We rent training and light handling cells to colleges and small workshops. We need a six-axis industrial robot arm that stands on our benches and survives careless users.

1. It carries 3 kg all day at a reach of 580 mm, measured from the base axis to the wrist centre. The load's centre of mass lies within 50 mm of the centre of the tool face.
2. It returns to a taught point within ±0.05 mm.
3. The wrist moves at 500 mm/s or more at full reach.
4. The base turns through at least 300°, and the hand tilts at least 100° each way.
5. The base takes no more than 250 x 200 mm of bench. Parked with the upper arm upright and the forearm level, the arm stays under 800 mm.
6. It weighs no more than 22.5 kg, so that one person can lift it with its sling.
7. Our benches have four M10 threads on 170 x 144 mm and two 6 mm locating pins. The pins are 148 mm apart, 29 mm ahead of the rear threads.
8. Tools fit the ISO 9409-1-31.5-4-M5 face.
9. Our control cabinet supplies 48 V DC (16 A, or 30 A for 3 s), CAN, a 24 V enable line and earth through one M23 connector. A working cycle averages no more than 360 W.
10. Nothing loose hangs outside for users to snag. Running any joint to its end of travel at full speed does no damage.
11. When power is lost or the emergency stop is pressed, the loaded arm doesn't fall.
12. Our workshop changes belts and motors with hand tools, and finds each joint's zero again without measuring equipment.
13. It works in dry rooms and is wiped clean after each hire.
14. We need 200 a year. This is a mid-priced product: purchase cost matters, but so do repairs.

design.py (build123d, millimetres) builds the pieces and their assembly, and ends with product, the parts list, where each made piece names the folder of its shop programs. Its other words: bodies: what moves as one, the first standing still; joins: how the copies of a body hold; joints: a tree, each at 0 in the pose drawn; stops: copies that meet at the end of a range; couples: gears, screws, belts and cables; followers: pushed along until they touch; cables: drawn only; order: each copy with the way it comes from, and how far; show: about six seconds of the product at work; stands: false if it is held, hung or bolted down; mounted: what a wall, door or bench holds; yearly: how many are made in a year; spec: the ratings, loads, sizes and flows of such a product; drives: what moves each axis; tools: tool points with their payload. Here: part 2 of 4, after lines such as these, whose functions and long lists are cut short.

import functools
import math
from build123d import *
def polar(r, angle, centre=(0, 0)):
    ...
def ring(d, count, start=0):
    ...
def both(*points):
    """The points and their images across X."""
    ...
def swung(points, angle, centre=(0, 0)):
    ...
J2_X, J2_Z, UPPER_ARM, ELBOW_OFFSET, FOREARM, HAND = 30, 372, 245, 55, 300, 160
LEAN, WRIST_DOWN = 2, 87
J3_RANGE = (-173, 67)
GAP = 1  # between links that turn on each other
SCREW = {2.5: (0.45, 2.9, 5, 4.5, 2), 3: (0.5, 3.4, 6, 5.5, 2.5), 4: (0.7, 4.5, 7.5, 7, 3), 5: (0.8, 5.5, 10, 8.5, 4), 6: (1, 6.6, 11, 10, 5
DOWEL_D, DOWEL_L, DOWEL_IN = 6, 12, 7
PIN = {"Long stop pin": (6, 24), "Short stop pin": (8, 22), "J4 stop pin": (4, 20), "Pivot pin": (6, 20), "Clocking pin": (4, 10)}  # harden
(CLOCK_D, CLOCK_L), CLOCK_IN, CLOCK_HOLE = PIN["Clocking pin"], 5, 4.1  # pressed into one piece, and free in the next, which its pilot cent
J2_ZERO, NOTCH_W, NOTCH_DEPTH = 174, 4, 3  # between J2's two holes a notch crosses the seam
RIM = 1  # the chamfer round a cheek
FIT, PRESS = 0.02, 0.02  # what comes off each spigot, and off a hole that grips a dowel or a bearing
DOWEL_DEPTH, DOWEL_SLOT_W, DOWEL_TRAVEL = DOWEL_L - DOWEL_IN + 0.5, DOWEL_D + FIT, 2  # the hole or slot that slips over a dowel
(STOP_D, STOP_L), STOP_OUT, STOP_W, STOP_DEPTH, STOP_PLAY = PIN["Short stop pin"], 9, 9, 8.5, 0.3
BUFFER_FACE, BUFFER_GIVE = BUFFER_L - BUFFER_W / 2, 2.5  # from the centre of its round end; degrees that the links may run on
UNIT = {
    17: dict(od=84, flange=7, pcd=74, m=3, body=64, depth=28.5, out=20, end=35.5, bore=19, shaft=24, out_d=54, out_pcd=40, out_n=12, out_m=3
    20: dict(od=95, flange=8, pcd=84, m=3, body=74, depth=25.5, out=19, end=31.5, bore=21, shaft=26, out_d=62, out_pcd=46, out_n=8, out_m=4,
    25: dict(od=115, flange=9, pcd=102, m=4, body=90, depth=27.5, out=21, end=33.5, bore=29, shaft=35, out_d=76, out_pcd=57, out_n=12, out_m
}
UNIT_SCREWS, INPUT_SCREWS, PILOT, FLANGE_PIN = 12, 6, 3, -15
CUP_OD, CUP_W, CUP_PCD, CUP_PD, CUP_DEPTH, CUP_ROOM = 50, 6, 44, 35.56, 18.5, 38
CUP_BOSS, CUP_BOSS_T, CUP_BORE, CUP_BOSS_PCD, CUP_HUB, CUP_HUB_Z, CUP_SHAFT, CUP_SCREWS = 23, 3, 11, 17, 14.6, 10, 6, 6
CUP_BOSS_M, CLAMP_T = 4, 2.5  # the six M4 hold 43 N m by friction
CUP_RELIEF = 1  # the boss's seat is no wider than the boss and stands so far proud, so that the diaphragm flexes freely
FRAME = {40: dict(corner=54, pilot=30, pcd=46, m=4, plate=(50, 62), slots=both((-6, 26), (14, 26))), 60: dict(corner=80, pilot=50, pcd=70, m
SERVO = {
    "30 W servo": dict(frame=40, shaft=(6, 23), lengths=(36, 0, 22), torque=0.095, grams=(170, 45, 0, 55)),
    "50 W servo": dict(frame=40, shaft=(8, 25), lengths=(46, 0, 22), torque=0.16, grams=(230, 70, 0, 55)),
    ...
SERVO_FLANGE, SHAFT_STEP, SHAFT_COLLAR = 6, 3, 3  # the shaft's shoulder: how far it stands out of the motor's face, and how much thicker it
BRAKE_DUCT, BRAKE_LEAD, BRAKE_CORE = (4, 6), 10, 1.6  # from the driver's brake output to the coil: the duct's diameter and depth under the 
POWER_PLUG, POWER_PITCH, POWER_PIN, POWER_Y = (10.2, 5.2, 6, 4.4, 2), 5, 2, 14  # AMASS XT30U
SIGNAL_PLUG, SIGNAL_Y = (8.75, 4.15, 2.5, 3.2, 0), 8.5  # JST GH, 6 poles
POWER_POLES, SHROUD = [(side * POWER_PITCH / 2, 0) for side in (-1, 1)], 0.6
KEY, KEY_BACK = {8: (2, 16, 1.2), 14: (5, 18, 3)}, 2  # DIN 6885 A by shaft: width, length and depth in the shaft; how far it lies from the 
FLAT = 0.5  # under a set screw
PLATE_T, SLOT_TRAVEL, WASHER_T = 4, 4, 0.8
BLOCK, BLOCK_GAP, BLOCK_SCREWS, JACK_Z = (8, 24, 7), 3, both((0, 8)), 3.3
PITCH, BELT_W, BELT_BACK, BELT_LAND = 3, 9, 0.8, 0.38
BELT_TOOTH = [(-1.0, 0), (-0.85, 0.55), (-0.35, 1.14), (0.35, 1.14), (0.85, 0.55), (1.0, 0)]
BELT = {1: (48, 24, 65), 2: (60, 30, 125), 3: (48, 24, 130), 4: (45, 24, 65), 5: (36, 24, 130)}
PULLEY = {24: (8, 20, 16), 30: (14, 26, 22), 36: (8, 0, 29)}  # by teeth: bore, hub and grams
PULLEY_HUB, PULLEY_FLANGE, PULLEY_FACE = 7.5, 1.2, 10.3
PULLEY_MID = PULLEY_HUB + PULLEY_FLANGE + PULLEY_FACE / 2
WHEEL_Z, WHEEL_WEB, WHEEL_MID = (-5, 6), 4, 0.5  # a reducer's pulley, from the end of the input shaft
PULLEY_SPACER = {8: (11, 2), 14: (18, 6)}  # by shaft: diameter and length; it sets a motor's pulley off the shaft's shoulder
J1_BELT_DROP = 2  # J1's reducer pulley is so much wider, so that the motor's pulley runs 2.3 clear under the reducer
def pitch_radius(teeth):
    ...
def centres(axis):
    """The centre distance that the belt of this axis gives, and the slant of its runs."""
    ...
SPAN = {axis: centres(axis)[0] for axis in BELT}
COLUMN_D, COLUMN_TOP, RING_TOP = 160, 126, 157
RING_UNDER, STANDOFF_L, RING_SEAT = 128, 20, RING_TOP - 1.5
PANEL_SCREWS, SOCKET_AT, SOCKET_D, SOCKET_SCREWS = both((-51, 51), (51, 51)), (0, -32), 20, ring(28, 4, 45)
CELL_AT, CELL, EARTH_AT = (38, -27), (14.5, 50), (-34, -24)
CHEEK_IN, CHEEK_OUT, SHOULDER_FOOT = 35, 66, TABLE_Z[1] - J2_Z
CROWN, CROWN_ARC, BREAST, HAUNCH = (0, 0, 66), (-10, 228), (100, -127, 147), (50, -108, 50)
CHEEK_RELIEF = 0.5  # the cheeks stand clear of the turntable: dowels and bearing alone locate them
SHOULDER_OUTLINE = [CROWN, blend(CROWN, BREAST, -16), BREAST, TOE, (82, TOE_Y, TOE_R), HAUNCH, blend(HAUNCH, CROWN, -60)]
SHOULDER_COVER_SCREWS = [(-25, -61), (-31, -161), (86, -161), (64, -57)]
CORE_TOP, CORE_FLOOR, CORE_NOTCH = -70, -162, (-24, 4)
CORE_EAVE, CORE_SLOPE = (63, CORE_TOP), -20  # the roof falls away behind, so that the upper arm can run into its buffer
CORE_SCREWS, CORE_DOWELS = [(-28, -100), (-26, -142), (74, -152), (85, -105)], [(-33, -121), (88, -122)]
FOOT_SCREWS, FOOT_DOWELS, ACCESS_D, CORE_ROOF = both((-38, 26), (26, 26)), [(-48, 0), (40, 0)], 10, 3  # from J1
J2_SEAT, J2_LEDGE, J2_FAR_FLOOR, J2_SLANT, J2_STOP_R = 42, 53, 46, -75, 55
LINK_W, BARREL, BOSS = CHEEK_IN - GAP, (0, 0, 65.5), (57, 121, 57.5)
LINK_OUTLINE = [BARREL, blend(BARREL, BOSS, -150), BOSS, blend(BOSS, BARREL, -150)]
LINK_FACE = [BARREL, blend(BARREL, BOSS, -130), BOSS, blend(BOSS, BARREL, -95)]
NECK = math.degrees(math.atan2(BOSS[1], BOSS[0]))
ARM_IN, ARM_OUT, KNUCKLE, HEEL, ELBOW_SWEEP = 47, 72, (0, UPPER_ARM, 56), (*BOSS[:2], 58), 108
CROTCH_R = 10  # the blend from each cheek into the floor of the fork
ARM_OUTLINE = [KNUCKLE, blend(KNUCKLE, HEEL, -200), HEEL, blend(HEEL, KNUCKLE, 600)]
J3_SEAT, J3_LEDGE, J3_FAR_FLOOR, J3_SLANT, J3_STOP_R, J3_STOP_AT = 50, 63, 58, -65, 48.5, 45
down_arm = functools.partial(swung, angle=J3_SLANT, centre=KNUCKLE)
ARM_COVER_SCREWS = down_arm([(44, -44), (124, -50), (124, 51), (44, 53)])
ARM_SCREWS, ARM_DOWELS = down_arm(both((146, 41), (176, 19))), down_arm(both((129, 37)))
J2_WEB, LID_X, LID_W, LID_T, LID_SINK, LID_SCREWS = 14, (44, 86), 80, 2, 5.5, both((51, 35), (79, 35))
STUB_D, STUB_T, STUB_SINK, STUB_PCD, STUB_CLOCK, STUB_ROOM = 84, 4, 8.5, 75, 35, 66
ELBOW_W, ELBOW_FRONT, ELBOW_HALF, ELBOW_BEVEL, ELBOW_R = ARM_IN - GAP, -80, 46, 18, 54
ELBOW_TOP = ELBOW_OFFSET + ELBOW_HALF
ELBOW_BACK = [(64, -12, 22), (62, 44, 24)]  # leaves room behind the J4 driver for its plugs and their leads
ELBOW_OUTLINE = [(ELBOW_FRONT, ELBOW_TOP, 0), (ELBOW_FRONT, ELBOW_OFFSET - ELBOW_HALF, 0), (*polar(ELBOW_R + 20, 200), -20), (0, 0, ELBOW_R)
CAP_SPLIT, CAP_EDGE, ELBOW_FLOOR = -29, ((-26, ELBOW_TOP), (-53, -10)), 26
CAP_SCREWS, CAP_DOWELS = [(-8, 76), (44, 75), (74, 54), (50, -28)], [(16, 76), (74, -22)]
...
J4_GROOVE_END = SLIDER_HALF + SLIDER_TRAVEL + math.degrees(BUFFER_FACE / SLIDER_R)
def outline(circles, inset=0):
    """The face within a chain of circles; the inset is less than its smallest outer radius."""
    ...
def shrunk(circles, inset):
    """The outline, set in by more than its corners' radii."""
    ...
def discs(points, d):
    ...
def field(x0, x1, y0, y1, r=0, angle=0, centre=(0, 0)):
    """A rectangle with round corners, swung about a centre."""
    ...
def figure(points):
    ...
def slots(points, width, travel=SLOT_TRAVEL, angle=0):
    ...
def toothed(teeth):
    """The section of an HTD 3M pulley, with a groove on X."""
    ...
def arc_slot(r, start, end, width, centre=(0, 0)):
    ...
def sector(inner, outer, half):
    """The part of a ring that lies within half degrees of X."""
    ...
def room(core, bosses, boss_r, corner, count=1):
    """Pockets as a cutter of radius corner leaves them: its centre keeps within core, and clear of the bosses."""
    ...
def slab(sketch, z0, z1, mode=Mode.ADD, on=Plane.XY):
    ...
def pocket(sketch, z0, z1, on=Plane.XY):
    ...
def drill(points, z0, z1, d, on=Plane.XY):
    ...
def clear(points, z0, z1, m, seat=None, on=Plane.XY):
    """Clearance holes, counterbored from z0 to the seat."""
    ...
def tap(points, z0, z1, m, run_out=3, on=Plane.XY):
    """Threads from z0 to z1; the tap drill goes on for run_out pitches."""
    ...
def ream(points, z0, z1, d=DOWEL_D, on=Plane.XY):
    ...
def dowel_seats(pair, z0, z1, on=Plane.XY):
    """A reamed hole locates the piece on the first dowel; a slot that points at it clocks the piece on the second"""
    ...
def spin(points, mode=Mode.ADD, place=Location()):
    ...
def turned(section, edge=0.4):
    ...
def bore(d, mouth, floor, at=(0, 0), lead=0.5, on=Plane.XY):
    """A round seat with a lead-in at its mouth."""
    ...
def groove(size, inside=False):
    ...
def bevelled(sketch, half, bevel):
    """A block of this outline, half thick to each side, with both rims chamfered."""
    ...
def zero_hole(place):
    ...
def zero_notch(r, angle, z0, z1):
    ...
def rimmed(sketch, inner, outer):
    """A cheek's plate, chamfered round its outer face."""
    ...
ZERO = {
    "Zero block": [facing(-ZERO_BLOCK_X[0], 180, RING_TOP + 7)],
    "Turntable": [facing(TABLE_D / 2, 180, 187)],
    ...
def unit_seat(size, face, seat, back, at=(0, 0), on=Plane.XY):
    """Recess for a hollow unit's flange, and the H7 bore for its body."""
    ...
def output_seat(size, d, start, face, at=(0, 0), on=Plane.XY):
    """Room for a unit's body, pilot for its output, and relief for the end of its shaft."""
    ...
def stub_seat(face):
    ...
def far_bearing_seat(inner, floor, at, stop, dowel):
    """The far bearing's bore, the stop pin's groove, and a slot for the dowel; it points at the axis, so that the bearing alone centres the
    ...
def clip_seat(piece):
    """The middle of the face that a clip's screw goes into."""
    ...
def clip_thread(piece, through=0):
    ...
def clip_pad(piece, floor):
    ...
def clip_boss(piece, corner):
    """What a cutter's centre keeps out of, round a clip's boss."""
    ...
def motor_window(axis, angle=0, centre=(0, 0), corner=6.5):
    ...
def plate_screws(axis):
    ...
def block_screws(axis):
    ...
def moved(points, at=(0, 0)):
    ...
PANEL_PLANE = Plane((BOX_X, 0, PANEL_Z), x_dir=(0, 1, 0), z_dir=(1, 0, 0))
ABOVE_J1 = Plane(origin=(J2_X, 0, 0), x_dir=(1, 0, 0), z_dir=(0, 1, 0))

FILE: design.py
def make_shoulder_core():
    with BuildPart() as core:
        slab(outline(SHOULDER_OUTLINE) & field(-60, 110, SHOULDER_FOOT - 1, CORE_TOP), -CHEEK_IN, CHEEK_IN)
        pocket(field(-70, CORE_NOTCH[0], SHOULDER_FOOT - 20, SHOULDER_FOOT + CORE_NOTCH[1], 9), -CHEEK_IN, CHEEK_IN)
        pocket(field(0, 50, 0, 30, 0, CORE_SLOPE, CORE_EAVE), -CHEEK_IN, CHEEK_IN)
        inside = (outline(SHOULDER_OUTLINE, 9.5) & field(-60, 110, CORE_FLOOR + 5.5, CORE_TOP - CORE_ROOF - 5.5)) - field(-20, 50, -CORE_ROOF - 5.5, 30, 0, CORE_SLOPE, CORE_EAVE)
        pocket(room(inside, CORE_SCREWS + CORE_DOWELS, 6.5, 5.5), -CHEEK_IN, CHEEK_IN)
        for side, pins in ((1, CORE_DOWELS), (-1, CORE_DOWELS[1:])):
            tap(CORE_SCREWS, side * CHEEK_IN, side * (CHEEK_IN - 14), 6)
            ream(pins, side * CHEEK_IN, side * (CHEEK_IN - DOWEL_IN), DOWEL_D - PRESS)
        clear(FOOT_SCREWS, SHOULDER_FOOT, CORE_FLOOR + 1, 8, on=ABOVE_J1)
        drill([(0, 0)], SHOULDER_FOOT, CORE_FLOOR + 1, 40, ABOVE_J1)  # the cable's way
        dowel_seats(FOOT_DOWELS, SHOULDER_FOOT, SHOULDER_FOOT + DOWEL_DEPTH, ABOVE_J1)
        clip_thread("Shoulder core", CORE_FLOOR - SHOULDER_FOOT)
        drill(CORE_ACCESS, CORE_TOP, CORE_TOP - 6, ACCESS_D, ABOVE_J1)  # for the driver
    return core.part


def shoulder_cheek(side, floor):
    """What both cheeks share: the outline, the room under the cover, and the fastenings."""
    add(rimmed(outline(SHOULDER_OUTLINE), side * CHEEK_IN, side * CHEEK_OUT))
    pocket(field(-80, 110, SHOULDER_FOOT - 1, SHOULDER_FOOT + CHEEK_RELIEF), side * CHEEK_IN, side * CHEEK_OUT)
    edge = figure([(CROWN[2] + r * RIM, side * (CHEEK_IN + z * RIM)) for r, z in ((-2, -1), (1, -1), (1, 2))])
    revolve(Rot(0, 0, CROWN_ARC[0]) * (Plane.XZ * edge), Axis.Z, CROWN_ARC[1] - CROWN_ARC[0], mode=Mode.SUBTRACT)
    pocket(room(outline(SHOULDER_OUTLINE, 11), SHOULDER_COVER_SCREWS, 5, 6.5), side * CHEEK_OUT, side * floor)
    tap(SHOULDER_COVER_SCREWS, side * CHEEK_OUT, side * (CHEEK_OUT - 9.5), 4)
    clear(CORE_SCREWS, side * CHEEK_IN, side * floor, 6)


def make_shoulder_drive_cheek():
    with BuildPart() as cheek:
        shoulder_cheek(1, J2_LEDGE)
        dowel_seats(CORE_DOWELS, CHEEK_IN, CHEEK_IN + DOWEL_DEPTH)
        unit_seat(25, CHEEK_IN, J2_SEAT, J2_LEDGE)
        tap(ring(UNIT[25]["pcd"], UNIT_SCREWS), J2_SEAT, J2_LEDGE, 4, 0)
        pocket(room(field(-28, 84, CORE_FLOOR + 4, CORE_TOP - 9) & outline(SHOULDER_OUTLINE, 10.5), CORE_SCREWS + CORE_DOWELS, 7, 6.5), CHEEK_IN, J2_LEDGE - 8)
        pocket(motor_window(2, J2_SLANT), CHEEK_IN, J2_LEDGE)
        tap(swung(plate_screws(2), J2_SLANT), J2_LEDGE, J2_LEDGE - 8, 4, 0)
        tap(swung(block_screws(2), J2_SLANT), J2_LEDGE, J2_LEDGE - 8, 3, 0)
        zero_hole(ZERO["Shoulder drive cheek"])
        zero_notch(CROWN[2], J2_ZERO, CHEEK_IN, CHEEK_IN + NOTCH_DEPTH)
    return cheek.part


def make_shoulder_cable_cheek():
    with BuildPart() as cheek:
        shoulder_cheek(-1, J2_FAR_FLOOR)
        far_bearing_seat(CHEEK_IN, J2_FAR_FLOOR, (0, 0), J2_GROOVE, (CORE_DOWELS[1], CHEEK_IN))
        pocket(room(field(-24, 80, CORE_FLOOR + 6, CORE_TOP - 14), CORE_SCREWS + CORE_DOWELS, 7, 6.5), -CHEEK_IN, -J2_FAR_FLOOR)  # for motor and cable
        clip_pad("Shoulder cable cheek", J2_FAR_FLOOR)
    return cheek.part


def step_cone(link):
    """The shallow step in a cover's face: the plane of its floor, about the centre of its arc, and the arc's radius."""
    c = COVER[link]
    arc, (deep, shallow) = Edge.make_three_point_arc(*c["step"]), c["depth"]
    start, chord = Vector(*c["step"][0], c["face"] - deep), Vector(c["step"][2]) - Vector(c["step"][0])
    normal = (Vector(0, 0, 1) - chord * ((deep - shallow) / chord.length**2)).normalized()
    centre = Vector(arc.arc_center.X, arc.arc_center.Y, start.Z)
    return Plane(centre - normal * (centre - start).dot(normal), x_dir=Vector(0, 1, 0).cross(normal), z_dir=normal), round(arc.radius)


def cover(link, side):
    c = COVER[link]
    inset, seam, face, bevel = c["inset"], c["seam"], c["face"], c["bevel"]
    floor, radius = step_cone(link)
    with BuildPart() as shell:
        slab(outline(c["outline"], inset), seam, face)
        chamfer(shell.edges().group_by(Axis.Z)[-1], bevel)
        spin([(0, 0), (radius, 0), (radius + 4, 4), (0, 4)], Mode.SUBTRACT, floor.location * Rot(0, 0, 180))
        drill(c["screws"], face, seam + COVER_SEAT, 2 * c["scallop"])
        clear(c["screws"], seam, seam + COVER_SEAT, c["m"])
        for wall, depth in ((2.5, face - bevel - 1), (bevel / 2 + 1.5, face - bevel / 2 - 2), (bevel + 0.5, face - c["skin"])):
            pocket(room(shrunk(c["outline"], inset + wall + 6.5), c["screws"], c["scallop"] + 2, 6.5), seam, depth)
        if side < 0:
            mirror(about=Plane.XY, mode=Mode.REPLACE)
    return shell.part


def make_shoulder_belt_cover():
    return cover("shoulder", 1)


def make_shoulder_cable_cover():
    return cover("shoulder", -1)


# ---------------------------------------------------------------- upper arm


def folded(top):
    """What the elbow and the forearm need of the boss when J3 is folded back into its buffer; top is the height over J3's axis"""
    return figure(swung([(-20, 60), (-20, top), (-84, top), (-110, 130), (-130, 130), (-130, 60)], J3_RANGE[0] - BUFFER_GIVE, KNUCKLE))


def motor_room(*neck):
    """The hollow of the upper arm's boss, round the J3 motor"""
    return room(discs([BOSS], 2 * BOSS[2] - 26) + list(neck) - discs([KNUCKLE], 2 * ELBOW_SWEEP + 25) - folded(ELBOW_TOP + 11.5), ARM_SCREWS + ARM_DOWELS, 6.5, 8.5)


NECK_LID = Plane((0, 0, -LINK_W), x_dir=(*polar(1, NECK), 0), z_dir=(0, 0, -1))


def lid_seat(on):
    """The recess and the threads for a link lid"""
    pocket(field(LID_X[0] - 0.3, LID_X[1] + 0.3, -LID_W / 2 - 0.3, LID_W / 2 + 0.3, 5.3), 0, -LID_SINK, on)
    tap(LID_SCREWS, -LID_SINK, -LID_SINK - 7, 3, on=on)


def make_upper_arm_link():
    u, face, lid_screws = UNIT[25], J2_SEAT - UNIT[25]["out"], swung(LID_SCREWS, NECK)
    with BuildPart() as link:
        slab(outline(LINK_OUTLINE), -LINK_W, LINK_W)
        add(bevelled(outline(LINK_FACE, -6.5), LINK_W, 8), mode=Mode.INTERSECT)
        drill([KNUCKLE], -LINK_W, LINK_W, 2 * ELBOW_SWEEP)
        pocket(folded(ELBOW_TOP + 0.5), -LINK_W, LINK_W)
        output_seat(25, 2 * BARREL[2] - 9, LINK_W, face)
        drill([BARREL], face, J2_WEB, u["shaft"] + 2)
        clear(ring(u["out_pcd"], u["out_n"]), face, J2_WEB, 4)
        drill(both(output_pin(25))[1:], face, J2_WEB, CLOCK_HOLE)
        ribs = [field(STUB_PCD / 2, BARREL[2], -11, 11, 0, STUB_CLOCK + 60 * k) for k in range(6)]
        hollow, bosses = discs([BARREL], 2 * BARREL[2] - 25) - ribs - discs([J2_PIN], 33), [*ring(STUB_PCD, 6, STUB_CLOCK), *lid_screws]
        pocket(room(hollow, bosses, 4.8, 8.5), -LINK_W, clip_seat("Upper arm link")[2])
        pocket(room(hollow - clip_boss("Upper arm link", 8.5), bosses, 4.8, 8.5), -LINK_W, J2_WEB)
        clip_thread("Upper arm link")
        stub_seat(LINK_W)
        lid_seat(NECK_LID)
        pocket(motor_room(field(BARREL[2] + 8, LID_X[1] + 25, -20, 20, 2, NECK)), -LINK_W, LINK_W - 5)
        pocket(field(LID_X[0], LID_X[1], -10, 10, 0, NECK), -LINK_W, clip_seat("Upper arm link")[2])  # the cable's way up the neck
        pocket(motor_room(), -LINK_W, LINK_W)
        ream([J2_PIN], -LINK_W, -LINK_W + STOP_L - STOP_OUT, STOP_D - PRESS)
        for side, pins in ((1, ARM_DOWELS), (-1, ARM_DOWELS[1:])):
            tap(ARM_SCREWS, side * LINK_W, side * (LINK_W - 15), 6)
            ream(pins, side * LINK_W, side * (LINK_W - DOWEL_IN), DOWEL_D - PRESS)
        zero_hole(ZERO["Upper arm link"])
        zero_notch(BARREL[2], J2_ZERO + LEAN, LINK_W, LINK_W - NOTCH_DEPTH)
    return link.part


def make_link_lid():
    with BuildPart() as lid:
        slab(field(*LID_X, -LID_W / 2, LID_W / 2, 5), 0, LID_T)
        clear(LID_SCREWS, 0, LID_T, 3)
    return lid.part


def make_stub_axle():
    with BuildPart() as stub:
        turned(STUB, 0.5)
        groove(STUB_GROOVE)
        clear(ring(STUB_PCD, 6), 0, STUB_T, 4)
    return stub.part


def crotch():
    """The room that the elbow sweeps between the cheeks."""
    with BuildPart() as sweep:
        slab(discs([KNUCKLE], 2 * ELBOW_SWEEP), -ARM_IN, ARM_IN)
        fillet(sweep.edges().filter_by(GeomType.CIRCLE), CROTCH_R)
    return sweep.part


def arm_cheek(side, floor):
    slab(discs([HEEL], 2 * HEEL[2]) - folded(ELBOW_TOP - 3), side * LINK_W, side * ARM_IN)
    add(rimmed(outline(ARM_OUTLINE), side * ARM_IN, side * ARM_OUT))
    add(crotch(), mode=Mode.SUBTRACT)
    pocket(room(outline(ARM_OUTLINE, 11), ARM_COVER_SCREWS, 5, 6.5), side * ARM_OUT, side * floor)
    tap(ARM_COVER_SCREWS, side * ARM_OUT, side * (ARM_OUT - 9.5), 4)
    clear(ARM_SCREWS, side * LINK_W, side * floor, 6)


def make_upper_arm_drive_cheek():
    with BuildPart() as cheek:
        arm_cheek(1, J3_LEDGE)
        dowel_seats(ARM_DOWELS, LINK_W, LINK_W + DOWEL_DEPTH)
        unit_seat(20, ARM_IN, J3_SEAT, J3_LEDGE, KNUCKLE)
        tap(moved(ring(UNIT[20]["pcd"], UNIT_SCREWS), KNUCKLE), J3_SEAT, J3_SEAT + 9, 3)
        pocket(field(53, 100, -38, 48, 6.5, J3_SLANT, KNUCKLE), J3_LEDGE, ARM_IN + 4)
        pocket(motor_room(), LINK_W, J3_LEDGE - 8)
        pocket(motor_window(3, J3_SLANT, KNUCKLE), LINK_W, J3_LEDGE)
        tap(down_arm(plate_screws(3)), J3_LEDGE, J3_LEDGE - 8, 4, 0)
        tap(down_arm(block_screws(3)), J3_LEDGE, J3_LEDGE - 6, 3)
        zero_hole(ZERO["Upper arm drive cheek"])
    return cheek.part


def make_upper_arm_cable_cheek():
    with BuildPart() as cheek:
        arm_cheek(-1, J3_FAR_FLOOR)
        far_bearing_seat(ARM_IN, J3_FAR_FLOOR, KNUCKLE, J3_GROOVE, (ARM_DOWELS[1], LINK_W))
        pocket(motor_room(), -LINK_W, -J3_FAR_FLOOR)
        pocket(field(57, 100, -38, 48, 6.5, J3_SLANT, KNUCKLE), -J3_FAR_FLOOR, -ARM_IN - 4)
        clip_pad("Upper arm cable cheek", ARM_IN + 4)
        zero_hole(ZERO["Upper arm cable cheek"])
    return cheek.part


def make_upper_arm_belt_cover():
    return cover("arm", 1)


def make_upper_arm_cable_cover():
    return cover("arm", -1)


# ---------------------------------------------------------------- elbow

ALONG_J4 = Plane((0, ELBOW_OFFSET, 0), x_dir=(0, 1, 0), z_dir=(1, 0, 0))
ROOF = Plane((ROOF_LID, ELBOW_TOP, -sum(LID_X) / 2), x_dir=(0, 0, 1), z_dir=(0, 1, 0))


@functools.cache
def elbow_skin():
    flat, edge, throat = ELBOW_HALF - ELBOW_BEVEL, 2.5, 26
    hollow = ELBOW_OFFSET - flat - throat
    face = [(ELBOW_FRONT + 2 * edge, ELBOW_OFFSET + flat - edge, edge), (ELBOW_FRONT + 2 * edge, ELBOW_OFFSET - flat + edge, edge), (-math.sqrt((ELBOW_R - 2 + throat) ** 2 - hollow**2), hollow, -throat),
            (0, 0, ELBOW_R - 2), *[(x, y, r - 2) for x, y, r in ELBOW_BACK], (42, ELBOW_OFFSET + flat - 8, 8)]
    with BuildPart() as skin:
        slab(outline(ELBOW_OUTLINE), -ELBOW_W, ELBOW_W)
        add(bevelled(outline(face, -ELBOW_BEVEL - 4.5), ELBOW_W, ELBOW_BEVEL + 4.5), mode=Mode.INTERSECT)
    return skin.part


def behind_cap_edge(distance):
    (x0, y0), (x1, y1) = CAP_EDGE
    return field(-150, 150, distance, 200, 0, math.degrees(math.atan2(y1 - y0, x1 - x0)), (x1, y1))


def bracket_screws():
    return [(J4_MOTOR - z, ELBOW_OFFSET - SPAN[4] - x) for x, z in BRACKET_SLOTS]

def make_elbow_housing():
    u, face = UNIT[20], J3_SEAT - UNIT[20]["out"]
    with BuildPart() as elbow:
        add(elbow_skin())
        pocket(behind_cap_edge(0), CAP_SPLIT, -ELBOW_W)
        inside = outline([(-40, ELBOW_TOP - 15, 15), *ELBOW_OUTLINE[3:]], 13) & behind_cap_edge(9.5) & field(-80, 80, -60, ELBOW_TOP - 19)
        pocket(room(inside, CAP_SCREWS + CAP_DOWELS, 5.5, 8.5), CAP_SPLIT, OVER_CLIP)
        inside -= clip_boss("Elbow housing", 8.5)
        pocket(room(inside, CAP_SCREWS + CAP_DOWELS, 5.5, 8.5), CAP_SPLIT, ELBOW_FLOOR)
        pocket(room((inside & field(36, 80, -40, 66)) - discs([(0, 0)], u["od"] + 27), CAP_SCREWS + CAP_DOWELS, 5.5, 8.5), ELBOW_FLOOR, ELBOW_W - 5)
        clip_thread("Elbow housing")
        lid_seat(ROOF)
        pocket(field(*[(sum(LID_X) + side * ROOF_HATCH[2]) / 2 for side in (-1, 1)], *ROOF_HATCH[:2], 6.5), 0, -ROOF_DEPTH, ROOF)
        output_seat(20, u["od"] + 2, ELBOW_W, face)
        drill([(0, 0)], face, ELBOW_FLOOR, u["shaft"] + 2)
        clear(ring(u["out_pcd"], u["out_n"]), ELBOW_FLOOR, face, 4)
        drill(both(output_pin(20))[1:], ELBOW_FLOOR, face, CLOCK_HOLE)
        unit_seat(17, ELBOW_FRONT, J4_SEAT, J4_BORE_END, on=ALONG_J4)
        tap(ring(UNIT[17]["pcd"], UNIT_SCREWS, 15), J4_SEAT, J4_SEAT + 10, 3, on=ALONG_J4)
        drill([(J4_STOP_R, 0)], J4_SEAT, J4_SEAT + J4_STOP_IN + 0.5, CLOCK_HOLE, ALONG_J4)  # the stop's pin is pressed into the reducer's flange, and only clocks it here
        tap(bracket_screws(), ELBOW_FLOOR, ELBOW_FLOOR + 7, 4)
        tap(CAP_SCREWS, CAP_SPLIT, CAP_SPLIT + 9, 4)
        ream(CAP_DOWELS, CAP_SPLIT, CAP_SPLIT + DOWEL_IN, DOWEL_D - PRESS)
        zero_hole(ZERO["Elbow housing"])
    return elbow.part


def make_elbow_cap():
    with BuildPart() as cap:
        add(elbow_skin())
        slab(behind_cap_edge(0.2), CAP_SPLIT, -ELBOW_W, Mode.INTERSECT)
        drill([(0, 0)], CAP_SPLIT, -ELBOW_W, STUB_ROOM)
        stub_seat(ELBOW_W)
        pocket(room(field(-20, 66, -10, 72) & outline(ELBOW_OUTLINE[3:] + [(-40, ELBOW_TOP - 15, 15)], 13) - discs([(0, 0)], STUB_D + 20) - discs([J3_PIN], 30), CAP_SCREWS + CAP_DOWELS, 6, 6.5), CAP_SPLIT, 4 - ELBOW_W)
        clear(CAP_SCREWS, -ELBOW_W, CAP_SPLIT, 4, seat=4.5 - ELBOW_W)
        dowel_seats(CAP_DOWELS, CAP_SPLIT, CAP_SPLIT - DOWEL_DEPTH)
        ream([J3_PIN], -ELBOW_W, -ELBOW_W + STOP_L - STOP_OUT, STOP_D - PRESS)
        clip_thread("Elbow cap", ELBOW_W + CAP_SPLIT - STUB_SINK)
        zero_hole(ZERO["Elbow cap"])
    return cap.part


def make_j4_motor_bracket():
    f = FRAME[40]
    with BuildPart() as bracket:
        slab(outline([(19, -19, 2), (19, 19, 2), (-10, 29.5, -8.5), (-21, ELBOW_FLOOR, 0), (-56, ELBOW_FLOOR, 0), (-56, ELBOW_FLOOR - BRACKET_FOOT, 0), (-32.5, -6, -8.5), (-22, -19, 2)]), 0, PLATE_T)
        slab(field(-56, -21, ELBOW_FLOOR - BRACKET_FOOT, ELBOW_FLOOR), -40, PLATE_T)
        drill([(0, 0)], 0, PLATE_T, f["pilot"] + 0.1)
        clear(ring(f["pcd"], 4, 45), 0, PLATE_T, f["m"])
        pocket(slots(BRACKET_SLOTS, SCREW[4][1]), 0, -ELBOW_FLOOR, Plane.XZ)
    return bracket.part


def make_j4_stop_lug():
    with BuildPart() as lug:
        slab(sector(*LUG_R, LUG_HALF), 0, LUG_H)
        for side in (1, -1):
            pocket(field(0, 2 * J4_STOP_R, -LUG_NOTCH / 2, LUG_NOTCH / 2, 0, side * FLANGE_PIN), LUG_SEAT, LUG_H)
        clear(LUG_SCREWS, 0, LUG_SEAT, UNIT[17]["m"])
        drill([(J4_STOP_R, 0)], 0, LUG_H, PIN["J4 stop pin"][0] + FIT)
    return lug.part


def make_j4_stop_slider():
    outer = SLIDER_R + SLIDER_W / 2
    with BuildPart() as slider:
        slab(sector(outer - SLIDER_W, outer, SLIDER_HALF), 0, SLIDER_T)
        slab(sector(SLIDER_HORN_R, outer, SLIDER_HORN_HALF), SLIDER_T, SLIDER_T + SLIDER_HORN_H)
    return slider.part


# ---------------------------------------------------------------- forearm


J4_COLLAR_SCREWS = swung(COLLAR_SCREWS, 90)


def make_forearm_fork():
    u = UNIT[17]
    with BuildPart() as fork:
        add(bevelled(outline(FORK_OUTLINE), FORK_OUT, 0.8))
        slab(discs([(0, 0)], 2 * NECK_R), ROOT[0], NECK_END, on=Plane.YZ)
        fillet(fork.edges().filter_by(lambda e: e.geom_type not in (GeomType.LINE, GeomType.CIRCLE)), NECK_BLEND)
        pocket(field(-60, THROAT, -FORK_IN, FORK_IN, 12), -50, 50, Plane.XZ)
        for side, floor in ((1, J5_FLANGE), (-1, J5_FAR_FLOOR)):
            pocket(room(outline(FORK_OUTLINE, 7.5), FORK_COVER_SCREWS, 3, 4.5), side * FORK_OUT, side * floor)
            tap(FORK_COVER_SCREWS, side * FORK_OUT, side * (FORK_OUT - 9), 3)
        hollow = outline(FORK_OUTLINE, 12.5) & field(FORK_ROOM[0] + 8.5, FORK_ROOM[1] - 8.5, -50, 50)
        pocket(room(hollow, FORK_COVER_SCREWS, 3.5, 8.5), FORK_OUT, J5_LEDGE)
        pocket(room(hollow - clip_boss("Forearm fork", 8.5), FORK_COVER_SCREWS, 3.5, 8.5), -FORK_OUT, J5_LEDGE - 7)
        pocket(motor_window(5), 0, J5_LEDGE)
        tap(plate_screws(5), J5_LEDGE, J5_LEDGE - 7, 4, 0)
        tap(block_screws(5), J5_LEDGE, J5_LEDGE - 7, 3, 0)
        bore(J5_BODY, J5_FLANGE, FORK_IN)
        tap(ring(J5_PCD, 6), J5_FLANGE, FORK_IN, 3, 0)
        bore(J5_STUB_PILOT, -J5_FAR_FLOOR, -FORK_IN)
        tap(ring(J5_STUB_PCD, 4, 45), -J5_FAR_FLOOR, -FORK_IN, 3, 0)
        clip_thread("Forearm neck")
        clip_thread("Forearm fork")
        pocket(field(-50, 50, -PAD[1] / 2 - 0.5, PAD[1] / 2 + 0.5), THROAT - 1, THROAT + PAD_T, Plane.YZ)  # the pad's bed
        tap(PAD_SCREWS, THROAT + PAD_T, FORK_ROOM[0], 4, 0, Plane.YZ)
        drill([(0, 0)], THROAT, FORK_ROOM[0] + 1, THROAT_D, Plane.YZ)  # lets the driver through to J4
        output_seat(17, SKIRT_D, NECK_END, J4_FACE, on=Plane.YZ)
        pocket(arc_slot(SLIDER_R, 180 - J4_GROOVE_END, 180 + J4_GROOVE_END, STOP_W), J4_FACE + PILOT, J4_GROOVE_FLOOR, Plane.YZ)
        drill([(0, 0)], J4_FACE, FORK_ROOM[1], SLEEVE[4][0], Plane.YZ)
        drill([(0, 0)], J4_FACE, FORK_ROOM[1] + SLEEVE[4][1], COLLAR_D - 1, Plane.YZ)
        tap(J4_COLLAR_SCREWS, FORK_ROOM[1], FORK_ROOM[1] + SLEEVE[4][1], 3, 0, Plane.YZ)
        clear(ring(u["out_pcd"], u["out_n"], 15), J4_FACE, FORK_ROOM[1], 3, on=Plane.YZ)
        drill([polar(u["out_pcd"] / 2, 150)], J4_FACE, FORK_ROOM[1], CLOCK_HOLE, Plane.YZ)
        zero_hole(ZERO["Forearm fork"])
    return fork.part


def make_forearm_belt_cover():
    return cover("forearm", 1)


def make_forearm_cable_cover():
    return cover("forearm", -1)


def plain(section, edge=0.4):
    """A turned piece with nothing more to it."""
    with BuildPart() as piece:
        turned(section, edge)
    return piece.part


def make_throat_cap():
    with BuildPart() as pad:
        slab(field(-PAD[0] / 2, PAD[0] / 2, -PAD[1] / 2, PAD[1] / 2, 2), 0, PAD_T)
        clear(PAD_SCREWS, 0, PAD_T, 4)
    return pad.part


def cable_sleeve(axis):
    with BuildPart() as sleeve:
        turned(sleeve_section(axis))
        clear(COLLAR_SCREWS, 0, COLLAR_T, 3)
    return sleeve.part


def make_j1_cable_sleeve():
    return cable_sleeve(1)


def make_j4_cable_sleeve():
    return cable_sleeve(4)


def make_j5_cable_sleeve():
    return cable_sleeve(5)


def flat(d, z0, z1):
    pocket(field(d / 2 - FLAT, d, -d, d), z0, z1)


def make_j5_input_shaft():
    with BuildPart() as shaft:
        turned(J5_SHAFT, 0.3)
        for place in J5_SHAFT_FLATS:
            flat(*place)
    return shaft.part


def make_j5_housing():
    with BuildPart() as housing:
        turned(J5_HOUSING)
        clear(ring(J5_PCD, 6), J5_FLANGE, J5_FLANGE + 3, 3)
        tap(ring(CUP_PCD, CUP_SCREWS), J5_SEAT, J5_BEARING_Z - 1, 3, 0)
    return housing.part


def make_j5_input_cap():
    with BuildPart() as cap:
        turned(J5_CAP)
        groove(J5_CAP_GROOVE)
        for size in INPUT_GROOVES:
            groove(size, inside=True)
        clear(ring(CUP_PCD, CUP_SCREWS), *J5_CAP_Z, 3)
    return cap.part


def make_j5_stub_axle():
    with BuildPart() as stub:
        turned(J5_STUB)
        clear(ring(J5_STUB_PCD, 4, 45), J5_STUB_Z, J5_STUB_Z + 3, 3)
        tap(COLLAR_SCREWS, J5_STUB_Z + 3, J5_STUB_Z - 3.5, 3)
    return stub.part


def make_j5_shim():
    with BuildPart() as shim:
        slab(discs([(0, 0)], J5_STUB_D) - discs([(0, 0)], J5_STUB_PILOT + 1), 0, SHIM_T)
        clear(ring(J5_STUB_PCD, 4, 45), 0, SHIM_T, 3)
    return shim.part


# ---------------------------------------------------------------- wrist


def make_wrist_body():
    web = J5_SEAT - CUP_DEPTH
    with BuildPart() as wrist:
        slab(discs([(0, 0)], 2 * HUB_R), -HUB_W - 10, HUB_W + 10)
        slab(discs([(0, 0)], TUBE_D), 0, TUBE_END, on=Plane.XZ)
        fillet(wrist.edges().filter_by(lambda e: e.geom_type not in (GeomType.LINE, GeomType.CIRCLE)), WRIST_BLEND)
        slab(field(-60, 60, -120, 60), -HUB_W, HUB_W, Mode.INTERSECT)
        bore(J5_BEARING[1] - PRESS, HUB_W, J5_BEARING_Z)
        drill([(0, 0)], J5_BEARING_Z, J5_BEARING_Z - 2, J5_BEARING[1] - 4)
        drill([(0, 0)], J5_BEARING_Z, web, CUP_ROOM)
        pocket(discs([(0, 0)], CUP_ROOM) - discs([(0, 0)], CUP_BOSS), web, web - CUP_RELIEF)
        turned([(0, web - 1), (CUP_BORE - FIT, web - 1), (CUP_BORE - FIT, web + 2), (0, web + 2)])
        bore(J5_STUB_BEARING[1] - PRESS, -HUB_W, J5_STUB_BEARING[2] - HUB_W)
        drill([(0, 0)], -HUB_W, web - 8, J5_STUB_BEARING[1] - 4)
        tap(ring(CUP_BOSS_PCD, CUP_SCREWS), web, web - 8, CUP_BOSS_M, 0)
        bore(NOSE_D, TUBE_END, TUBE_FLOOR, on=Plane.XZ)
        drill([(0, WRIST_WAY[1])], TUBE_FLOOR, WRIST_WAY[2], WRIST_WAY[0], Plane.XZ)
        tap(NOSE_SCREWS, TUBE_END, TUBE_END - 9, 3, on=Plane.XZ)
        zero_hole(ZERO["Wrist body"])
    return wrist.part


def make_clamp_ring():
    with BuildPart() as washer:
        slab(discs([(0, 0)], CUP_BOSS + 2) - discs([(0, 0)], 7), 0, CLAMP_T)
        clear(ring(CUP_BOSS_PCD, CUP_SCREWS), 0, CLAMP_T, CUP_BOSS_M)
    return washer.part


J6_MOTOR_SEAT = J6_MOTOR + 4.2


def make_j6_adapter():
    with BuildPart() as adapter:
        turned(J6_ADAPTER, 0.3)
        clear(NOSE_SCREWS, TUBE_END, J6_SPLIT, 3)
        clear(ring(FRAME[40]["pcd"], 4, 45), J6_SPLIT, J6_MOTOR, 4, seat=J6_MOTOR_SEAT)
    return adapter.part


def make_j6_housing():
    with BuildPart() as housing:
        turned(J6_HOUSING, 0.3)
        clear(NOSE_SCREWS, J6_SPLIT, STEP, 3)
        tap(ring(CUP_PCD, CUP_SCREWS), J6_SEAT, J6_SEAT + 7, 3)
        tap(RETAINER_SCREWS, NOSE_SEAM - NIP, NOSE_SEAM - 9, 2.5)
    return housing.part


RETAINER_SEAT = NOSE_END - 3


def make_j6_retainer():
    with BuildPart() as retainer:
        turned(J6_RETAINER)
        groove(J6_GROOVE, inside=True)
        clear(RETAINER_SCREWS, NOSE_END, NOSE_SEAM, 2.5, seat=RETAINER_SEAT)
        zero_hole(ZERO["J6 retainer"])
    return retainer.part


def make_tool_flange():
    with BuildPart() as flange:
        turned(TOOL_FLANGE)
        bore(TOOL_RECESS, HAND, HAND - TOOL_DEPTH)
        tap(ring(TOOL_PCD, 4, 45), HAND, HAND - 8, 5, 1.75)
        ream([(TOOL_PCD / 2, 0)], HAND, HAND - 7, 5)
        tap(ring(CUP_BOSS_PCD, CUP_SCREWS), J6_HUB, J6_HUB + 8, CUP_BOSS_M)
    return flange.part


def make_j6_spacer():
    with BuildPart() as spacer:
        turned(J6_SPACER, 0.2)
        drill(ring(CUP_BOSS_PCD, CUP_SCREWS), J6_BOSS, J6_HUB, SPACER_HOLE)
    return spacer.part


def make_cable_tongue():
    width, length = TONGUE_FOOT
    with BuildPart() as tongue:
        slab(field(-width / 2, width / 2, -length, 0, 2) + field(-TONGUE_W / 2, TONGUE_W / 2, -2, TONGUE_L, 1), 0, TONGUE_T)
        for side in (1, -1):
            pocket(field(TONGUE_WAIST / 2, TONGUE_W, -CABLE_TIE_W / 2 - 0.5, CABLE_TIE_W / 2 + 0.5, 0.3, 90 - 90 * side, (0, TIE_AT)), 0, TONGUE_T)  # a waist that keeps the tie
        clear(TONGUE_SCREWS, 0, TONGUE_T, 3)
    return tongue.part


# ---------------------------------------------------------------- belt drives


def reducer_pulley(size, wider=0):
    with BuildPart() as pulley:
        turned(wheel_section(size, wider), 0.3)
        slab(toothed(UNIT[size]["teeth"]), WHEEL_Z[0], WHEEL_Z[1] + wider, Mode.INTERSECT)
        clear(ring(UNIT[size]["in_pcd"], INPUT_SCREWS), 0, WHEEL_WEB, 3)
    return pulley.part


def make_j1_reducer_pulley():
    return reducer_pulley(20, J1_BELT_DROP)


def make_reducer_pulley_45():
    return reducer_pulley(17)


def make_reducer_pulley_48():
    return reducer_pulley(20)


def make_reducer_pulley_60():
    return reducer_pulley(25)


def motor_plate(frame):
    f = FRAME[frame]
    length, width = f["plate"]
    with BuildPart() as plate:
        slab(field(-length / 2, length / 2, -width / 2, width / 2, 6), 0, PLATE_T)
        drill([(0, 0)], 0, PLATE_T, f["pilot"] + 0.3)
        clear(ring(f["pcd"], 4, 45), 0, PLATE_T, f["m"])
        pocket(slots(f["slots"], SCREW[4][1]), 0, PLATE_T)
    return plate.part


def make_motor_plate_40():
    return motor_plate(40)


def make_motor_plate_60():
    return motor_plate(60)


def make_tension_block():
    length, width, height = BLOCK
    with BuildPart() as block:
        slab(field(-length / 2, length / 2, -width / 2, width / 2, 1), 0, height)
        clear(BLOCK_SCREWS, 0, height, 3)
        tap([(0, JACK_Z)], -length / 2, length / 2, 3, 0, Plane.YZ)
    return block.part


# ---------------------------------------------------------------- bought parts


def hexagon(across):
    with BuildSketch() as sketch:
        RegularPolygon(across / 2, 6, major_radius=False)
    return sketch.sketch


def tube(inner, outer, z0, z1, edge=0.3):
    return plain([(inner, z0), (outer, z0), (outer, z1), (inner, z1)], edge)


def make_cap_screw(m, length):
    *_, head, key = SCREW[m]
    with BuildPart() as screw:
        spin([(0, -length), (0.4 * m, -length), (m / 2, 0.1 * m - length), (m / 2, 0), (head / 2, 0), (head / 2, 0.9 * m), (head / 2 - 0.1 * m, m), (0, m)])
        pocket(hexagon(key), m, 0.45 * m)
    return screw.part


def make_set_screw(m, length):
    with BuildPart() as screw:
        turned([(0, -length), (m, -length), (m, 0), (0, 0)], 0.3)
        pocket(hexagon(m / 2), 0, -0.4 * length)
    return screw.part


def make_pin(d, length):
    return plain([(0, 0), (d, 0), (d, length), (0, length)], 0.1 * d)


def make_cell():
    return plain([(0, -CELL[1] / 2), (CELL[0], -CELL[1] / 2), (CELL[0], CELL[1] / 2), (0, CELL[1] / 2)])


def make_hole_plug():
    d = ACCESS_D
    with BuildPart() as plug:
        turned([(d - 2.2, -9), (d - 1.1, -9), (d + 0.6, -CORE_ROOF - 0.8), (d - 0.1, 0.2 - CORE_ROOF), (d - 0.1, 0), (d + 3, 0), (d + 3, 1.5), (0, 1.5), (0, 0), (d - 2.2, 0)], 0.3)
        for angle in (0, 90):
            pocket(field(-d, d, -0.7, 0.7, 0, angle), -9, -0.8)
    return plug.part


def make_nut():
    with BuildPart() as nut:
        slab(hexagon(5.5), 0, 2.4)
        drill([(0, 0)], 0, 2.4, 3)
    return nut.part


def make_standoff():
    with BuildPart() as post:
        slab(hexagon(7), 0, STANDOFF_L)
        slab(discs([(0, 0)], 4), -8, 0)
        drill([(0, 0)], STANDOFF_L, STANDOFF_L - 8, 4)
    return post.part


def make_o_ring(inner, cord=1.5):
    with BuildPart() as seal:
        Torus((inner + cord) / 2, cord / 2)
    return seal.part


def make_circlip():
    with BuildPart() as clip:
        slab(discs([(0, -0.9)], 44.4), 0, 1.75)
        slab(field(-6, 6, 18, 23.8, 1.5), 0, 1.75)
        drill([(0, 0)], 0, 1.75, STUB_GROOVE[0])
        pocket(field(-0.8, 0.8, 0, 30), 0, 1.75)
        drill([(-3.3, 21.3), (3.3, 21.3)], 0, 1.75, 2.5)
    return clip.part


def make_snap_ring():
    with BuildPart() as clip:
        slab(discs([(0, 0)], INPUT_GROOVES[0][0]) - discs([(0, 0)], 16.8) - field(-2, 2, 0, 12), 0, INPUT_RING_T)
    return clip.part


def make_race(size, outer):
    """One ring of a sealed bearing; the outer one is drawn with its seals and rolling elements, which run in the inner one's groove."""
    bore_d, od, width = size
    split, lip = bore_d + 0.32 * (od - bore_d), od - 0.3 * (od - bore_d)
    track = [(split, 0.3 * width), (split - 1.2, 0.4 * width), (split - 1.2, 0.6 * width), (split, 0.7 * width)]
    if not outer:
        return plain([(bore_d, 0), (split, 0), *track, (split, width), (bore_d, width)], 0.3)
    return plain([(split + 0.2, 0.4), (lip, 0.4), (lip, 0), (od, 0), (od, width), (lip, width), (lip, width - 0.4), (split + 0.2, width - 0.4), *[(d + 0.2, z) for d, z in track[::-1]]], 0.3)


def make_unit_housing(size):
    u = UNIT[size]
    with BuildPart() as case:
        turned([(u["shaft"] + 0.9, -u["depth"]), (u["body"], -u["depth"]), (u["body"], 0), (u["od"], 0), (u["od"], u["flange"]), (u["body"], u["flange"]), (u["body"], u["out"] - PILOT - GAP),
                (u["out_d"] + 0.9, u["out"] - PILOT - GAP), (u["out_d"] + 0.9, 2), (u["shaft"] + 0.9, 2)], 0.5)
        drill(ring(u["pcd"], UNIT_SCREWS), 0, u["flange"], u["m"] + 0.5)
        drill([polar(u["pcd"] / 2, FLANGE_PIN)], 0, u["flange"], CLOCK_D - PRESS)
    return case.part


def make_unit_output(size):
    u = UNIT[size]
    with BuildPart() as disc:
        turned([(u["shaft"] + 0.9, 2.3), (u["out_d"], 2.3), (u["out_d"], u["out"]), (u["shaft"] + 0.9, u["out"])], 0.3)
        drill(ring(u["out_pcd"], u["out_n"]), u["out"], u["out"] - 1.5 * u["out_m"], u["out_m"])
        drill([output_pin(size)], u["out"], u["out"] - CLOCK_IN, CLOCK_D - PRESS)
    return disc.part


def make_unit_input(size):
    u = UNIT[size]
    with BuildPart() as shaft:
        turned([(u["bore"], -u["end"]), (u["in_d"], -u["end"]), (u["in_d"], -u["depth"] - 0.4), (u["shaft"], -u["depth"] - 0.4), (u["shaft"], u["out"] + 1), (u["bore"], u["out"] + 1)])
        drill(ring(u["in_pcd"], INPUT_SCREWS), -u["end"], 4.5 - u["end"], 3)
    return shaft.part


def make_circular_spline():
    with BuildPart() as spline:
        turned([(1.002 * CUP_PD, 0), (CUP_OD, 0), (CUP_OD, CUP_W), (1.002 * CUP_PD, CUP_W)], 0.5)
        drill(ring(CUP_PCD, CUP_SCREWS), 0, CUP_W, 3.5)
    return spline.part


def make_flexspline():
    r, low, boss = 0.4965 * CUP_PD, -CUP_DEPTH, CUP_BOSS / 2
    with BuildPart() as cup:
        spin([(CUP_BORE / 2, low), (boss, low), (boss, low + 0.2), (r - 1.7, low + 0.2), (r - 0.2, low + 1.7), (r - 0.2, -0.4), (r, 0), (r, CUP_W), (r - 0.65, CUP_W), (r - 0.65, low + 1.9), (r - 1.9, low + 0.65),
              (boss, low + 0.65), (boss, low + CUP_BOSS_T), (CUP_BORE / 2, low + CUP_BOSS_T)])
        drill(ring(CUP_BOSS_PCD, CUP_SCREWS), low, low + CUP_BOSS_T, SCREW[CUP_BOSS_M][1])
    return cup.part


CAM_SCREWS = [Pos(0, 0, 8) * Rot(0, 0, angle) * Rot(0, 90, 0) for angle in (0, -90)]


def make_wave_generator():
    race = 0.82 * CUP_PD
    with BuildPart() as cam:
        turned([(CUP_SHAFT, 0), (0.95 * CUP_PD, 0), (0.95 * CUP_PD, CUP_W - 0.3), (race + 2, CUP_W - 0.3), (race + 2, 3), (race - 2, 3), (race - 2, CUP_W - 0.3), (CUP_HUB, CUP_W - 0.3), (CUP_HUB, CUP_HUB_Z), (CUP_SHAFT, CUP_HUB_Z)], 0.2)
        for place in CAM_SCREWS:
            drill([(0, 0)], 0, CUP_HUB / 2, 3, Plane(place))
    return cam.part

def servo_section(kind):
    frame = SERVO[kind]["frame"]
    return field(-frame / 2, frame / 2, -frame / 2, frame / 2) & discs([(0, 0)], FRAME[frame]["corner"])


def make_servo_stator(kind):
    s, f = SERVO[kind], FRAME[SERVO[kind]["frame"]]
    length = s["lengths"][0]
    with BuildPart() as stator:
        slab(servo_section(kind), -length, 0)
        slab(discs([(0, 0)], f["pilot"] - FIT), 0, 2.5)
        drill(ring(f["pcd"], 4, 45), 0, -SERVO_FLANGE, f["m"])
        drill(ring(f["pcd"] + 6, 4, 45), -SERVO_FLANGE, -length + 4, 2 * f["m"] + 4)
        drill([(0, 0)], -SERVO_FLANGE - 2, -length + 6, s["frame"] / 2 + 0.8)
        drill([(0, 0)], 2.5, -length, s["shaft"][0] + 0.2)
        drill([(0, 0)], 2.5, -SERVO_FLANGE - 2, s["shaft"][0] + SHAFT_COLLAR + 0.2)
    return stator.part


def key_outline(d):
    width, length, _ = KEY[d]
    return slots([(0, 0)], width, length - width)


def key_seat(kind):
    """The floor of the keyway in a servo's shaft."""
    d, out = SERVO[kind]["shaft"]
    return Plane((d / 2 - KEY[d][2], 0, out - KEY_BACK - KEY[d][1] / 2), x_dir=(0, 0, 1), z_dir=(1, 0, 0))


def key_top(d):
    return d / 2 - KEY[d][2] + KEY[d][0]


def make_key(d):
    with BuildPart() as key:
        slab(key_outline(d), 0, KEY[d][0])
    return key.part


def make_servo_rotor(kind):
    s = SERVO[kind]
    (d, out), (length, brake, _), core = s["shaft"], s["lengths"], s["frame"] / 2
    with BuildPart() as rotor:
        turned([(0, -length - brake - 4), (d, -length - brake - 4), (d, -length + 6.2), (core, -length + 6.2), (core, -SERVO_FLANGE - 2.2), (d + SHAFT_COLLAR, -SERVO_FLANGE - 2.2),
                (d + SHAFT_COLLAR, SHAFT_STEP), (d, SHAFT_STEP), (d, out), (0, out)])
        if d in KEY:
            pocket(key_outline(d), 0, d, key_seat(kind))
        else:
            flat(d, out - CUP_HUB_Z - 2, out)
    return rotor.part


def make_pulley_spacer(d):
    return tube(d + 0.1, PULLEY_SPACER[d][0], 0, PULLEY_SPACER[d][1], 0.1)


def brake_duct(kind):
    """Where the brake's two leads run: their place, and their ends at the coil and at the driver's brake output."""
    seam = -sum(SERVO[kind]["lengths"][:2])
    return (SERVO[kind]["frame"] / 2 - BRAKE_DUCT[1], 0), seam + BRAKE_LEAD, seam - BRAKE_LEAD


def make_servo_brake(kind):
    s = SERVO[kind]
    (length, brake, _), (at, *ends) = s["lengths"], brake_duct(kind)
    with BuildPart() as case:
        slab(servo_section(kind), -length - brake, -length)
        drill([at], *ends, BRAKE_DUCT[0])
        drill([(0, 0)], -length, -length - brake, s["shaft"][0] + 0.2)
    return case.part


def plug_section(plug, inset=0):
    """Two cut corners key a plug; its nose is set in by the socket's wall."""
    x, y = plug[0] / 2 - inset, plug[1] / 2 - inset
    return figure([(-x, -y), (x - 0.6 * y, -y), (x, -0.4 * y), (x, 0.4 * y), (x - 0.6 * y, y), (-x, y)])


def tongue_seat(kind):
    """The side of a driver beside its first port, with Y running out behind it."""
    return Plane((0, -SERVO[kind]["frame"] / 2, -sum(SERVO[kind]["lengths"])), x_dir=(-1, 0, 0), z_dir=(0, -1, 0))


def make_servo_driver(kind):
    s, (at, *ends) = SERVO[kind], brake_duct(kind)
    back = -sum(s["lengths"])
    front = back + s["lengths"][2]
    with BuildPart() as case:
        slab(servo_section(kind), back, front)
        chamfer(case.edges().group_by(Axis.Z)[0], 1.5)
        drill([(0, 0)], front, front - 5, s["shaft"][0] + 0.2)
        for plug, y in ((POWER_PLUG, POWER_Y), (SIGNAL_PLUG, SIGNAL_Y)):
            for side in (1, -1):
                pocket(Pos(0, side * y) * plug_section(plug, SHROUD), back, back + plug[2] + 0.3)
        if "braked" in kind:
            drill([at], *ends, BRAKE_DUCT[0])
        if kind == MOTOR_KIND[6]:
            drill(TONGUE_SCREWS, 0, -6, 3, tongue_seat(kind))
    return case.part


def plug_body(plug):
    slab(plug_section(plug), -plug[3], 0)
    slab(plug_section(plug, SHROUD - PRESS), 0, plug[2])


def make_power_plug():
    with BuildPart() as plug:
        plug_body(POWER_PLUG)
        slab(discs(POWER_POLES, POWER_PIN + 1), -sum(POWER_PLUG[3:]), 0)
        drill(POWER_POLES, 0, POWER_PLUG[2], POWER_PIN)
    return plug.part


def make_signal_plug():
    with BuildPart() as plug:
        plug_body(SIGNAL_PLUG)
    return plug.part


def make_cable_tie_tie():
    r = CABLE_TIE_BUNDLE / 2
    with BuildPart() as tie:
        with Locations((-r - CABLE_TIE_T / 2, 0, -r - CABLE_TIE_HEAD_H / 2)):
            Box(CABLE_TIE_HEAD_L, CABLE_TIE_HEAD_W, CABLE_TIE_HEAD_H)
            fillet(tie.edges().filter_by(Axis.Z), CABLE_TIE_HEAD_L / 5)
            fillet(tie.faces().sort_by(Axis.Z)[0].edges(), CABLE_TIE_T / 3)
            Box(CABLE_TIE_T * 2, CABLE_TIE_W + 0.6, CABLE_TIE_HEAD_H, mode=Mode.SUBTRACT)  # the slot for the tail
            Box(CABLE_TIE_T, CABLE_TIE_W, CABLE_TIE_HEAD_H)  # the tail, cut flush
        with BuildSketch(Plane.XZ):  # the strap leaves the head sideways and comes back down into it
            Circle(r + CABLE_TIE_T)
            with Locations((-(r + CABLE_TIE_T) / 2, -(r + CABLE_TIE_T) / 2)):
                Rectangle(r + CABLE_TIE_T, r + CABLE_TIE_T)
            Circle(r, mode=Mode.SUBTRACT)
            with Locations((-r / 2, -r / 2)):
                Rectangle(r, r, mode=Mode.SUBTRACT)
        extrude(amount=CABLE_TIE_W / 2, both=True)
        if CABLE_TIE_HOLE:  # the screw eye below the head, its back flush with the head's side, so that the tail runs along the wall
            with BuildSketch(Plane((-r - CABLE_TIE_T / 2 - CABLE_TIE_HEAD_L / 2, 0, -r - CABLE_TIE_HEAD_H - CABLE_TIE_HOLE), (0, 1, 0), (1, 0, 0))):
                Circle(CABLE_TIE_HOLE)
                with Locations((0, CABLE_TIE_HOLE / 2 + 0.5)):
                    Rectangle(1.4 * CABLE_TIE_HOLE, CABLE_TIE_HOLE + 1)
                Circle(CABLE_TIE_HOLE / 2, mode=Mode.SUBTRACT)
            extrude(amount=CABLE_TIE_EYE_T)
    return tie.part


def pulley_screws(teeth):
    """Two set screws, in the hub or, without one, between the teeth; the first bears on the key or the flat."""
    return [Pos(0, 0, PULLEY_HUB / 2 if PULLEY[teeth][1] else PULLEY_MID) * Rot(0, 0, angle) * Rot(0, 90, 0) for angle in (0, 90)]


def make_timing_pulley(teeth):
    """A motor's pulley has a hub, and flanges that guide the belt. J5's input pulley has neither, so that the belt slides on from the side."""
    (shaft, hub, _), tip, low = PULLEY[teeth], pitch_radius(teeth) - BELT_LAND, PULLEY_HUB + PULLEY_FLANGE
    with BuildPart() as pulley:
        slab(toothed(teeth), PULLEY_HUB, low + PULLEY_FACE + PULLEY_FLANGE)
        if hub:
            for z in (PULLEY_HUB, low + PULLEY_FACE):
                slab(discs([(0, 0)], round(2 * tip + 3.8)), z, z + PULLEY_FLANGE)
            slab(discs([(0, 0)], hub), 0, PULLEY_HUB)
            pocket(field(0, key_top(shaft) + 0.2, -KEY[shaft][0] / 2, KEY[shaft][0] / 2), 0, 2 * PULLEY_MID)
        drill([(0, 0)], 0, 2 * PULLEY_MID, shaft)
        for place in pulley_screws(teeth):
            drill([(0, 0)], 0, tip + 1, 4, Plane(place))
    return pulley.part


def belt_point(axis, s, h):
    """The point s along the belt, clockwise from where it leaves the reducer's pulley, and h outside its pitch line."""
    r1, r2, (span, slant) = pitch_radius(BELT[axis][0]), pitch_radius(BELT[axis][1]), centres(axis)
    run, wrap, a = span * math.cos(slant), r2 * (math.pi - 2 * slant), math.degrees(slant)
    if s < run:
        return polar(s, -a, polar(r1 + h, 90 - a))
    if s < run + wrap:
        return polar(r2 + h, 90 - a - math.degrees((s - run) / r2), (span, 0))
    if s < 2 * run + wrap:
        return polar(s - run - wrap, 180 + a, polar(r2 + h, a - 90, (span, 0)))
    return polar(r1 + h, a - 90 - math.degrees((s - 2 * run - wrap) / r1))


def mesh_angles(axis):
    """How far each pulley is turned, so that a groove takes a tooth of the belt."""
    span, slant = centres(axis)
    first, last = (math.ceil(span * math.cos(slant) / PITCH) + 0.5) * PITCH, (BELT[axis][2] - 0.5) * PITCH
    (x1, y1), (x2, y2) = belt_point(axis, last, 0), belt_point(axis, first, 0)
    return math.degrees(math.atan2(y1, x1)), math.degrees(math.atan2(y2, x2 - span))


def make_belt(axis):
    large, small, teeth = BELT[axis]
    with BuildPart() as belt:
        slab(outline([(0, 0, pitch_radius(large) + BELT_BACK), (SPAN[axis], 0, pitch_radius(small) + BELT_BACK)]), -BELT_W / 2, BELT_W / 2)
        pocket(figure([belt_point(axis, (k + 0.5) * PITCH + s, -BELT_LAND - h) for k in range(teeth) for s, h in BELT_TOOTH][::-1]), -BELT_W, BELT_W)
    return belt.part


def make_p_clip(d, arm):
    """A nylon P-clip along X, with its screw at arm toward -Y."""
    axis = d / 2 + CLIP_T
    with BuildPart() as clip:
        slab(discs([(0, axis)], 2 * axis) + field(-arm - 5, 0, 0, 2 * CLIP_T) - discs([(0, axis)], d), -5, 5, on=Plane.YZ)
        drill([(0, -arm)], 0, 2 * CLIP_T, 4.4)
    return clip.part


def make_socket():
    with BuildPart() as socket:
        turned([(0, -16), (SOCKET_D, -16), (SOCKET_D, 0), (21, 0), (21, 9), (23, 9), (23, 22), (19, 22), (19, 8), (0, 8)])
        slab(field(-12.5, 12.5, -12.5, 12.5, 2.5), 0, 3)
        slab(discs(ring(11, 8), 2), 8, 18)
        slab(field(-1, 1, 8, 10), 8, 20)
        clear(SOCKET_SCREWS, 0, 3, 2.5)
    return socket.part


def make_ring_terminal():
    with BuildPart() as lug:
        slab(discs([(0, 0)], 8) + field(0, 9, -2, 2), 0, 0.8)
        slab(discs([(0, 2.2)], 4.4), 7, 15, on=Plane.YZ)
        drill([(0, 0)], 0, 0.8, 4.3)
    return lug.part


# ---------------------------------------------------------------- where everything goes, in the order of assembly

FLIP = Rot(180, 0, 0)
BASE = Location()
SHOULDER = Pos(-J2_X, 0, J2_Z) * Rot(90, 0, 0)
UPPER = SHOULDER * Rot(0, 0, -LEAN)
ELBOW = UPPER * Pos(0, UPPER_ARM) * Rot(0, 0, LEAN)
FORE = ELBOW * Pos(-FOREARM, ELBOW_OFFSET)
WRIST = FORE * Rot(0, 0, WRIST_DOWN - 90)
NOSE = WRIST * Rot(90, 0, 0)
REAR = Location(PANEL_PLANE)
J4_LINE = Location(Plane((0, 0, 0), x_dir=(0, -1, 0), z_dir=(-1, 0, 0)))
J4_OUTPUT = ELBOW * Pos(J4_SEAT, ELBOW_OFFSET) * J4_LINE * Rot(0, 0, -FLANGE_PIN)
# A belt's plane: on the reducer's axis, with X toward the motor and Z the way the motor's shaft points; and how far the motor's face lies under it
BELT_Z = {size: u["end"] + WHEEL_MID for size, u in UNIT.items()}
J1_BELT_Z = RING_TOP - BELT_Z[20] - J1_BELT_DROP
DRIVE = {
    1: (Pos(0, 0, J1_BELT_Z), J1_BELT_Z - RING_UNDER + STANDOFF_L + PLATE_T),
    2: (SHOULDER * Pos(0, 0, J2_SEAT + BELT_Z[25]) * Rot(0, 0, J2_SLANT), J2_SEAT + BELT_Z[25] - J2_LEDGE),
    3: (UPPER * Pos(0, UPPER_ARM, J3_SEAT + BELT_Z[20]) * Rot(0, 0, J3_SLANT), J3_SEAT + BELT_Z[20] - J3_LEDGE),
    4: (ELBOW * Pos(J4_SEAT + BELT_Z[17], ELBOW_OFFSET) * J4_LINE, J4_MOTOR - J4_SEAT - BELT_Z[17]),
    5: (FORE * Pos(0, 0, J5_PULLEY_Z + PULLEY_MID), J5_PULLEY_Z + PULLEY_MID - J5_LEDGE),
}
MOTOR = {axis: plane * Pos(SPAN[axis], 0, -drop) for axis, (plane, drop) in DRIVE.items()} | {6: NOSE * Pos(0, 0, J6_MOTOR)}
MOTOR_KIND = {1: "100 W servo", 2: "200 W braked servo", 3: "100 W braked servo", 4: "100 W servo", 5: "50 W servo", 6: "30 W servo"}
LINKS = ["base", "shoulder", "upper arm", "elbow", "forearm", "wrist", "flange"]

places, bodies, joins, couples, stops, rotors, motors, drivers = {}, {link: [] for link in LINKS}, [], [], [], {}, {}, {}


def point(frame, *xyz):
    return [round(v, 3) for v in (frame * Pos(*xyz)).position]
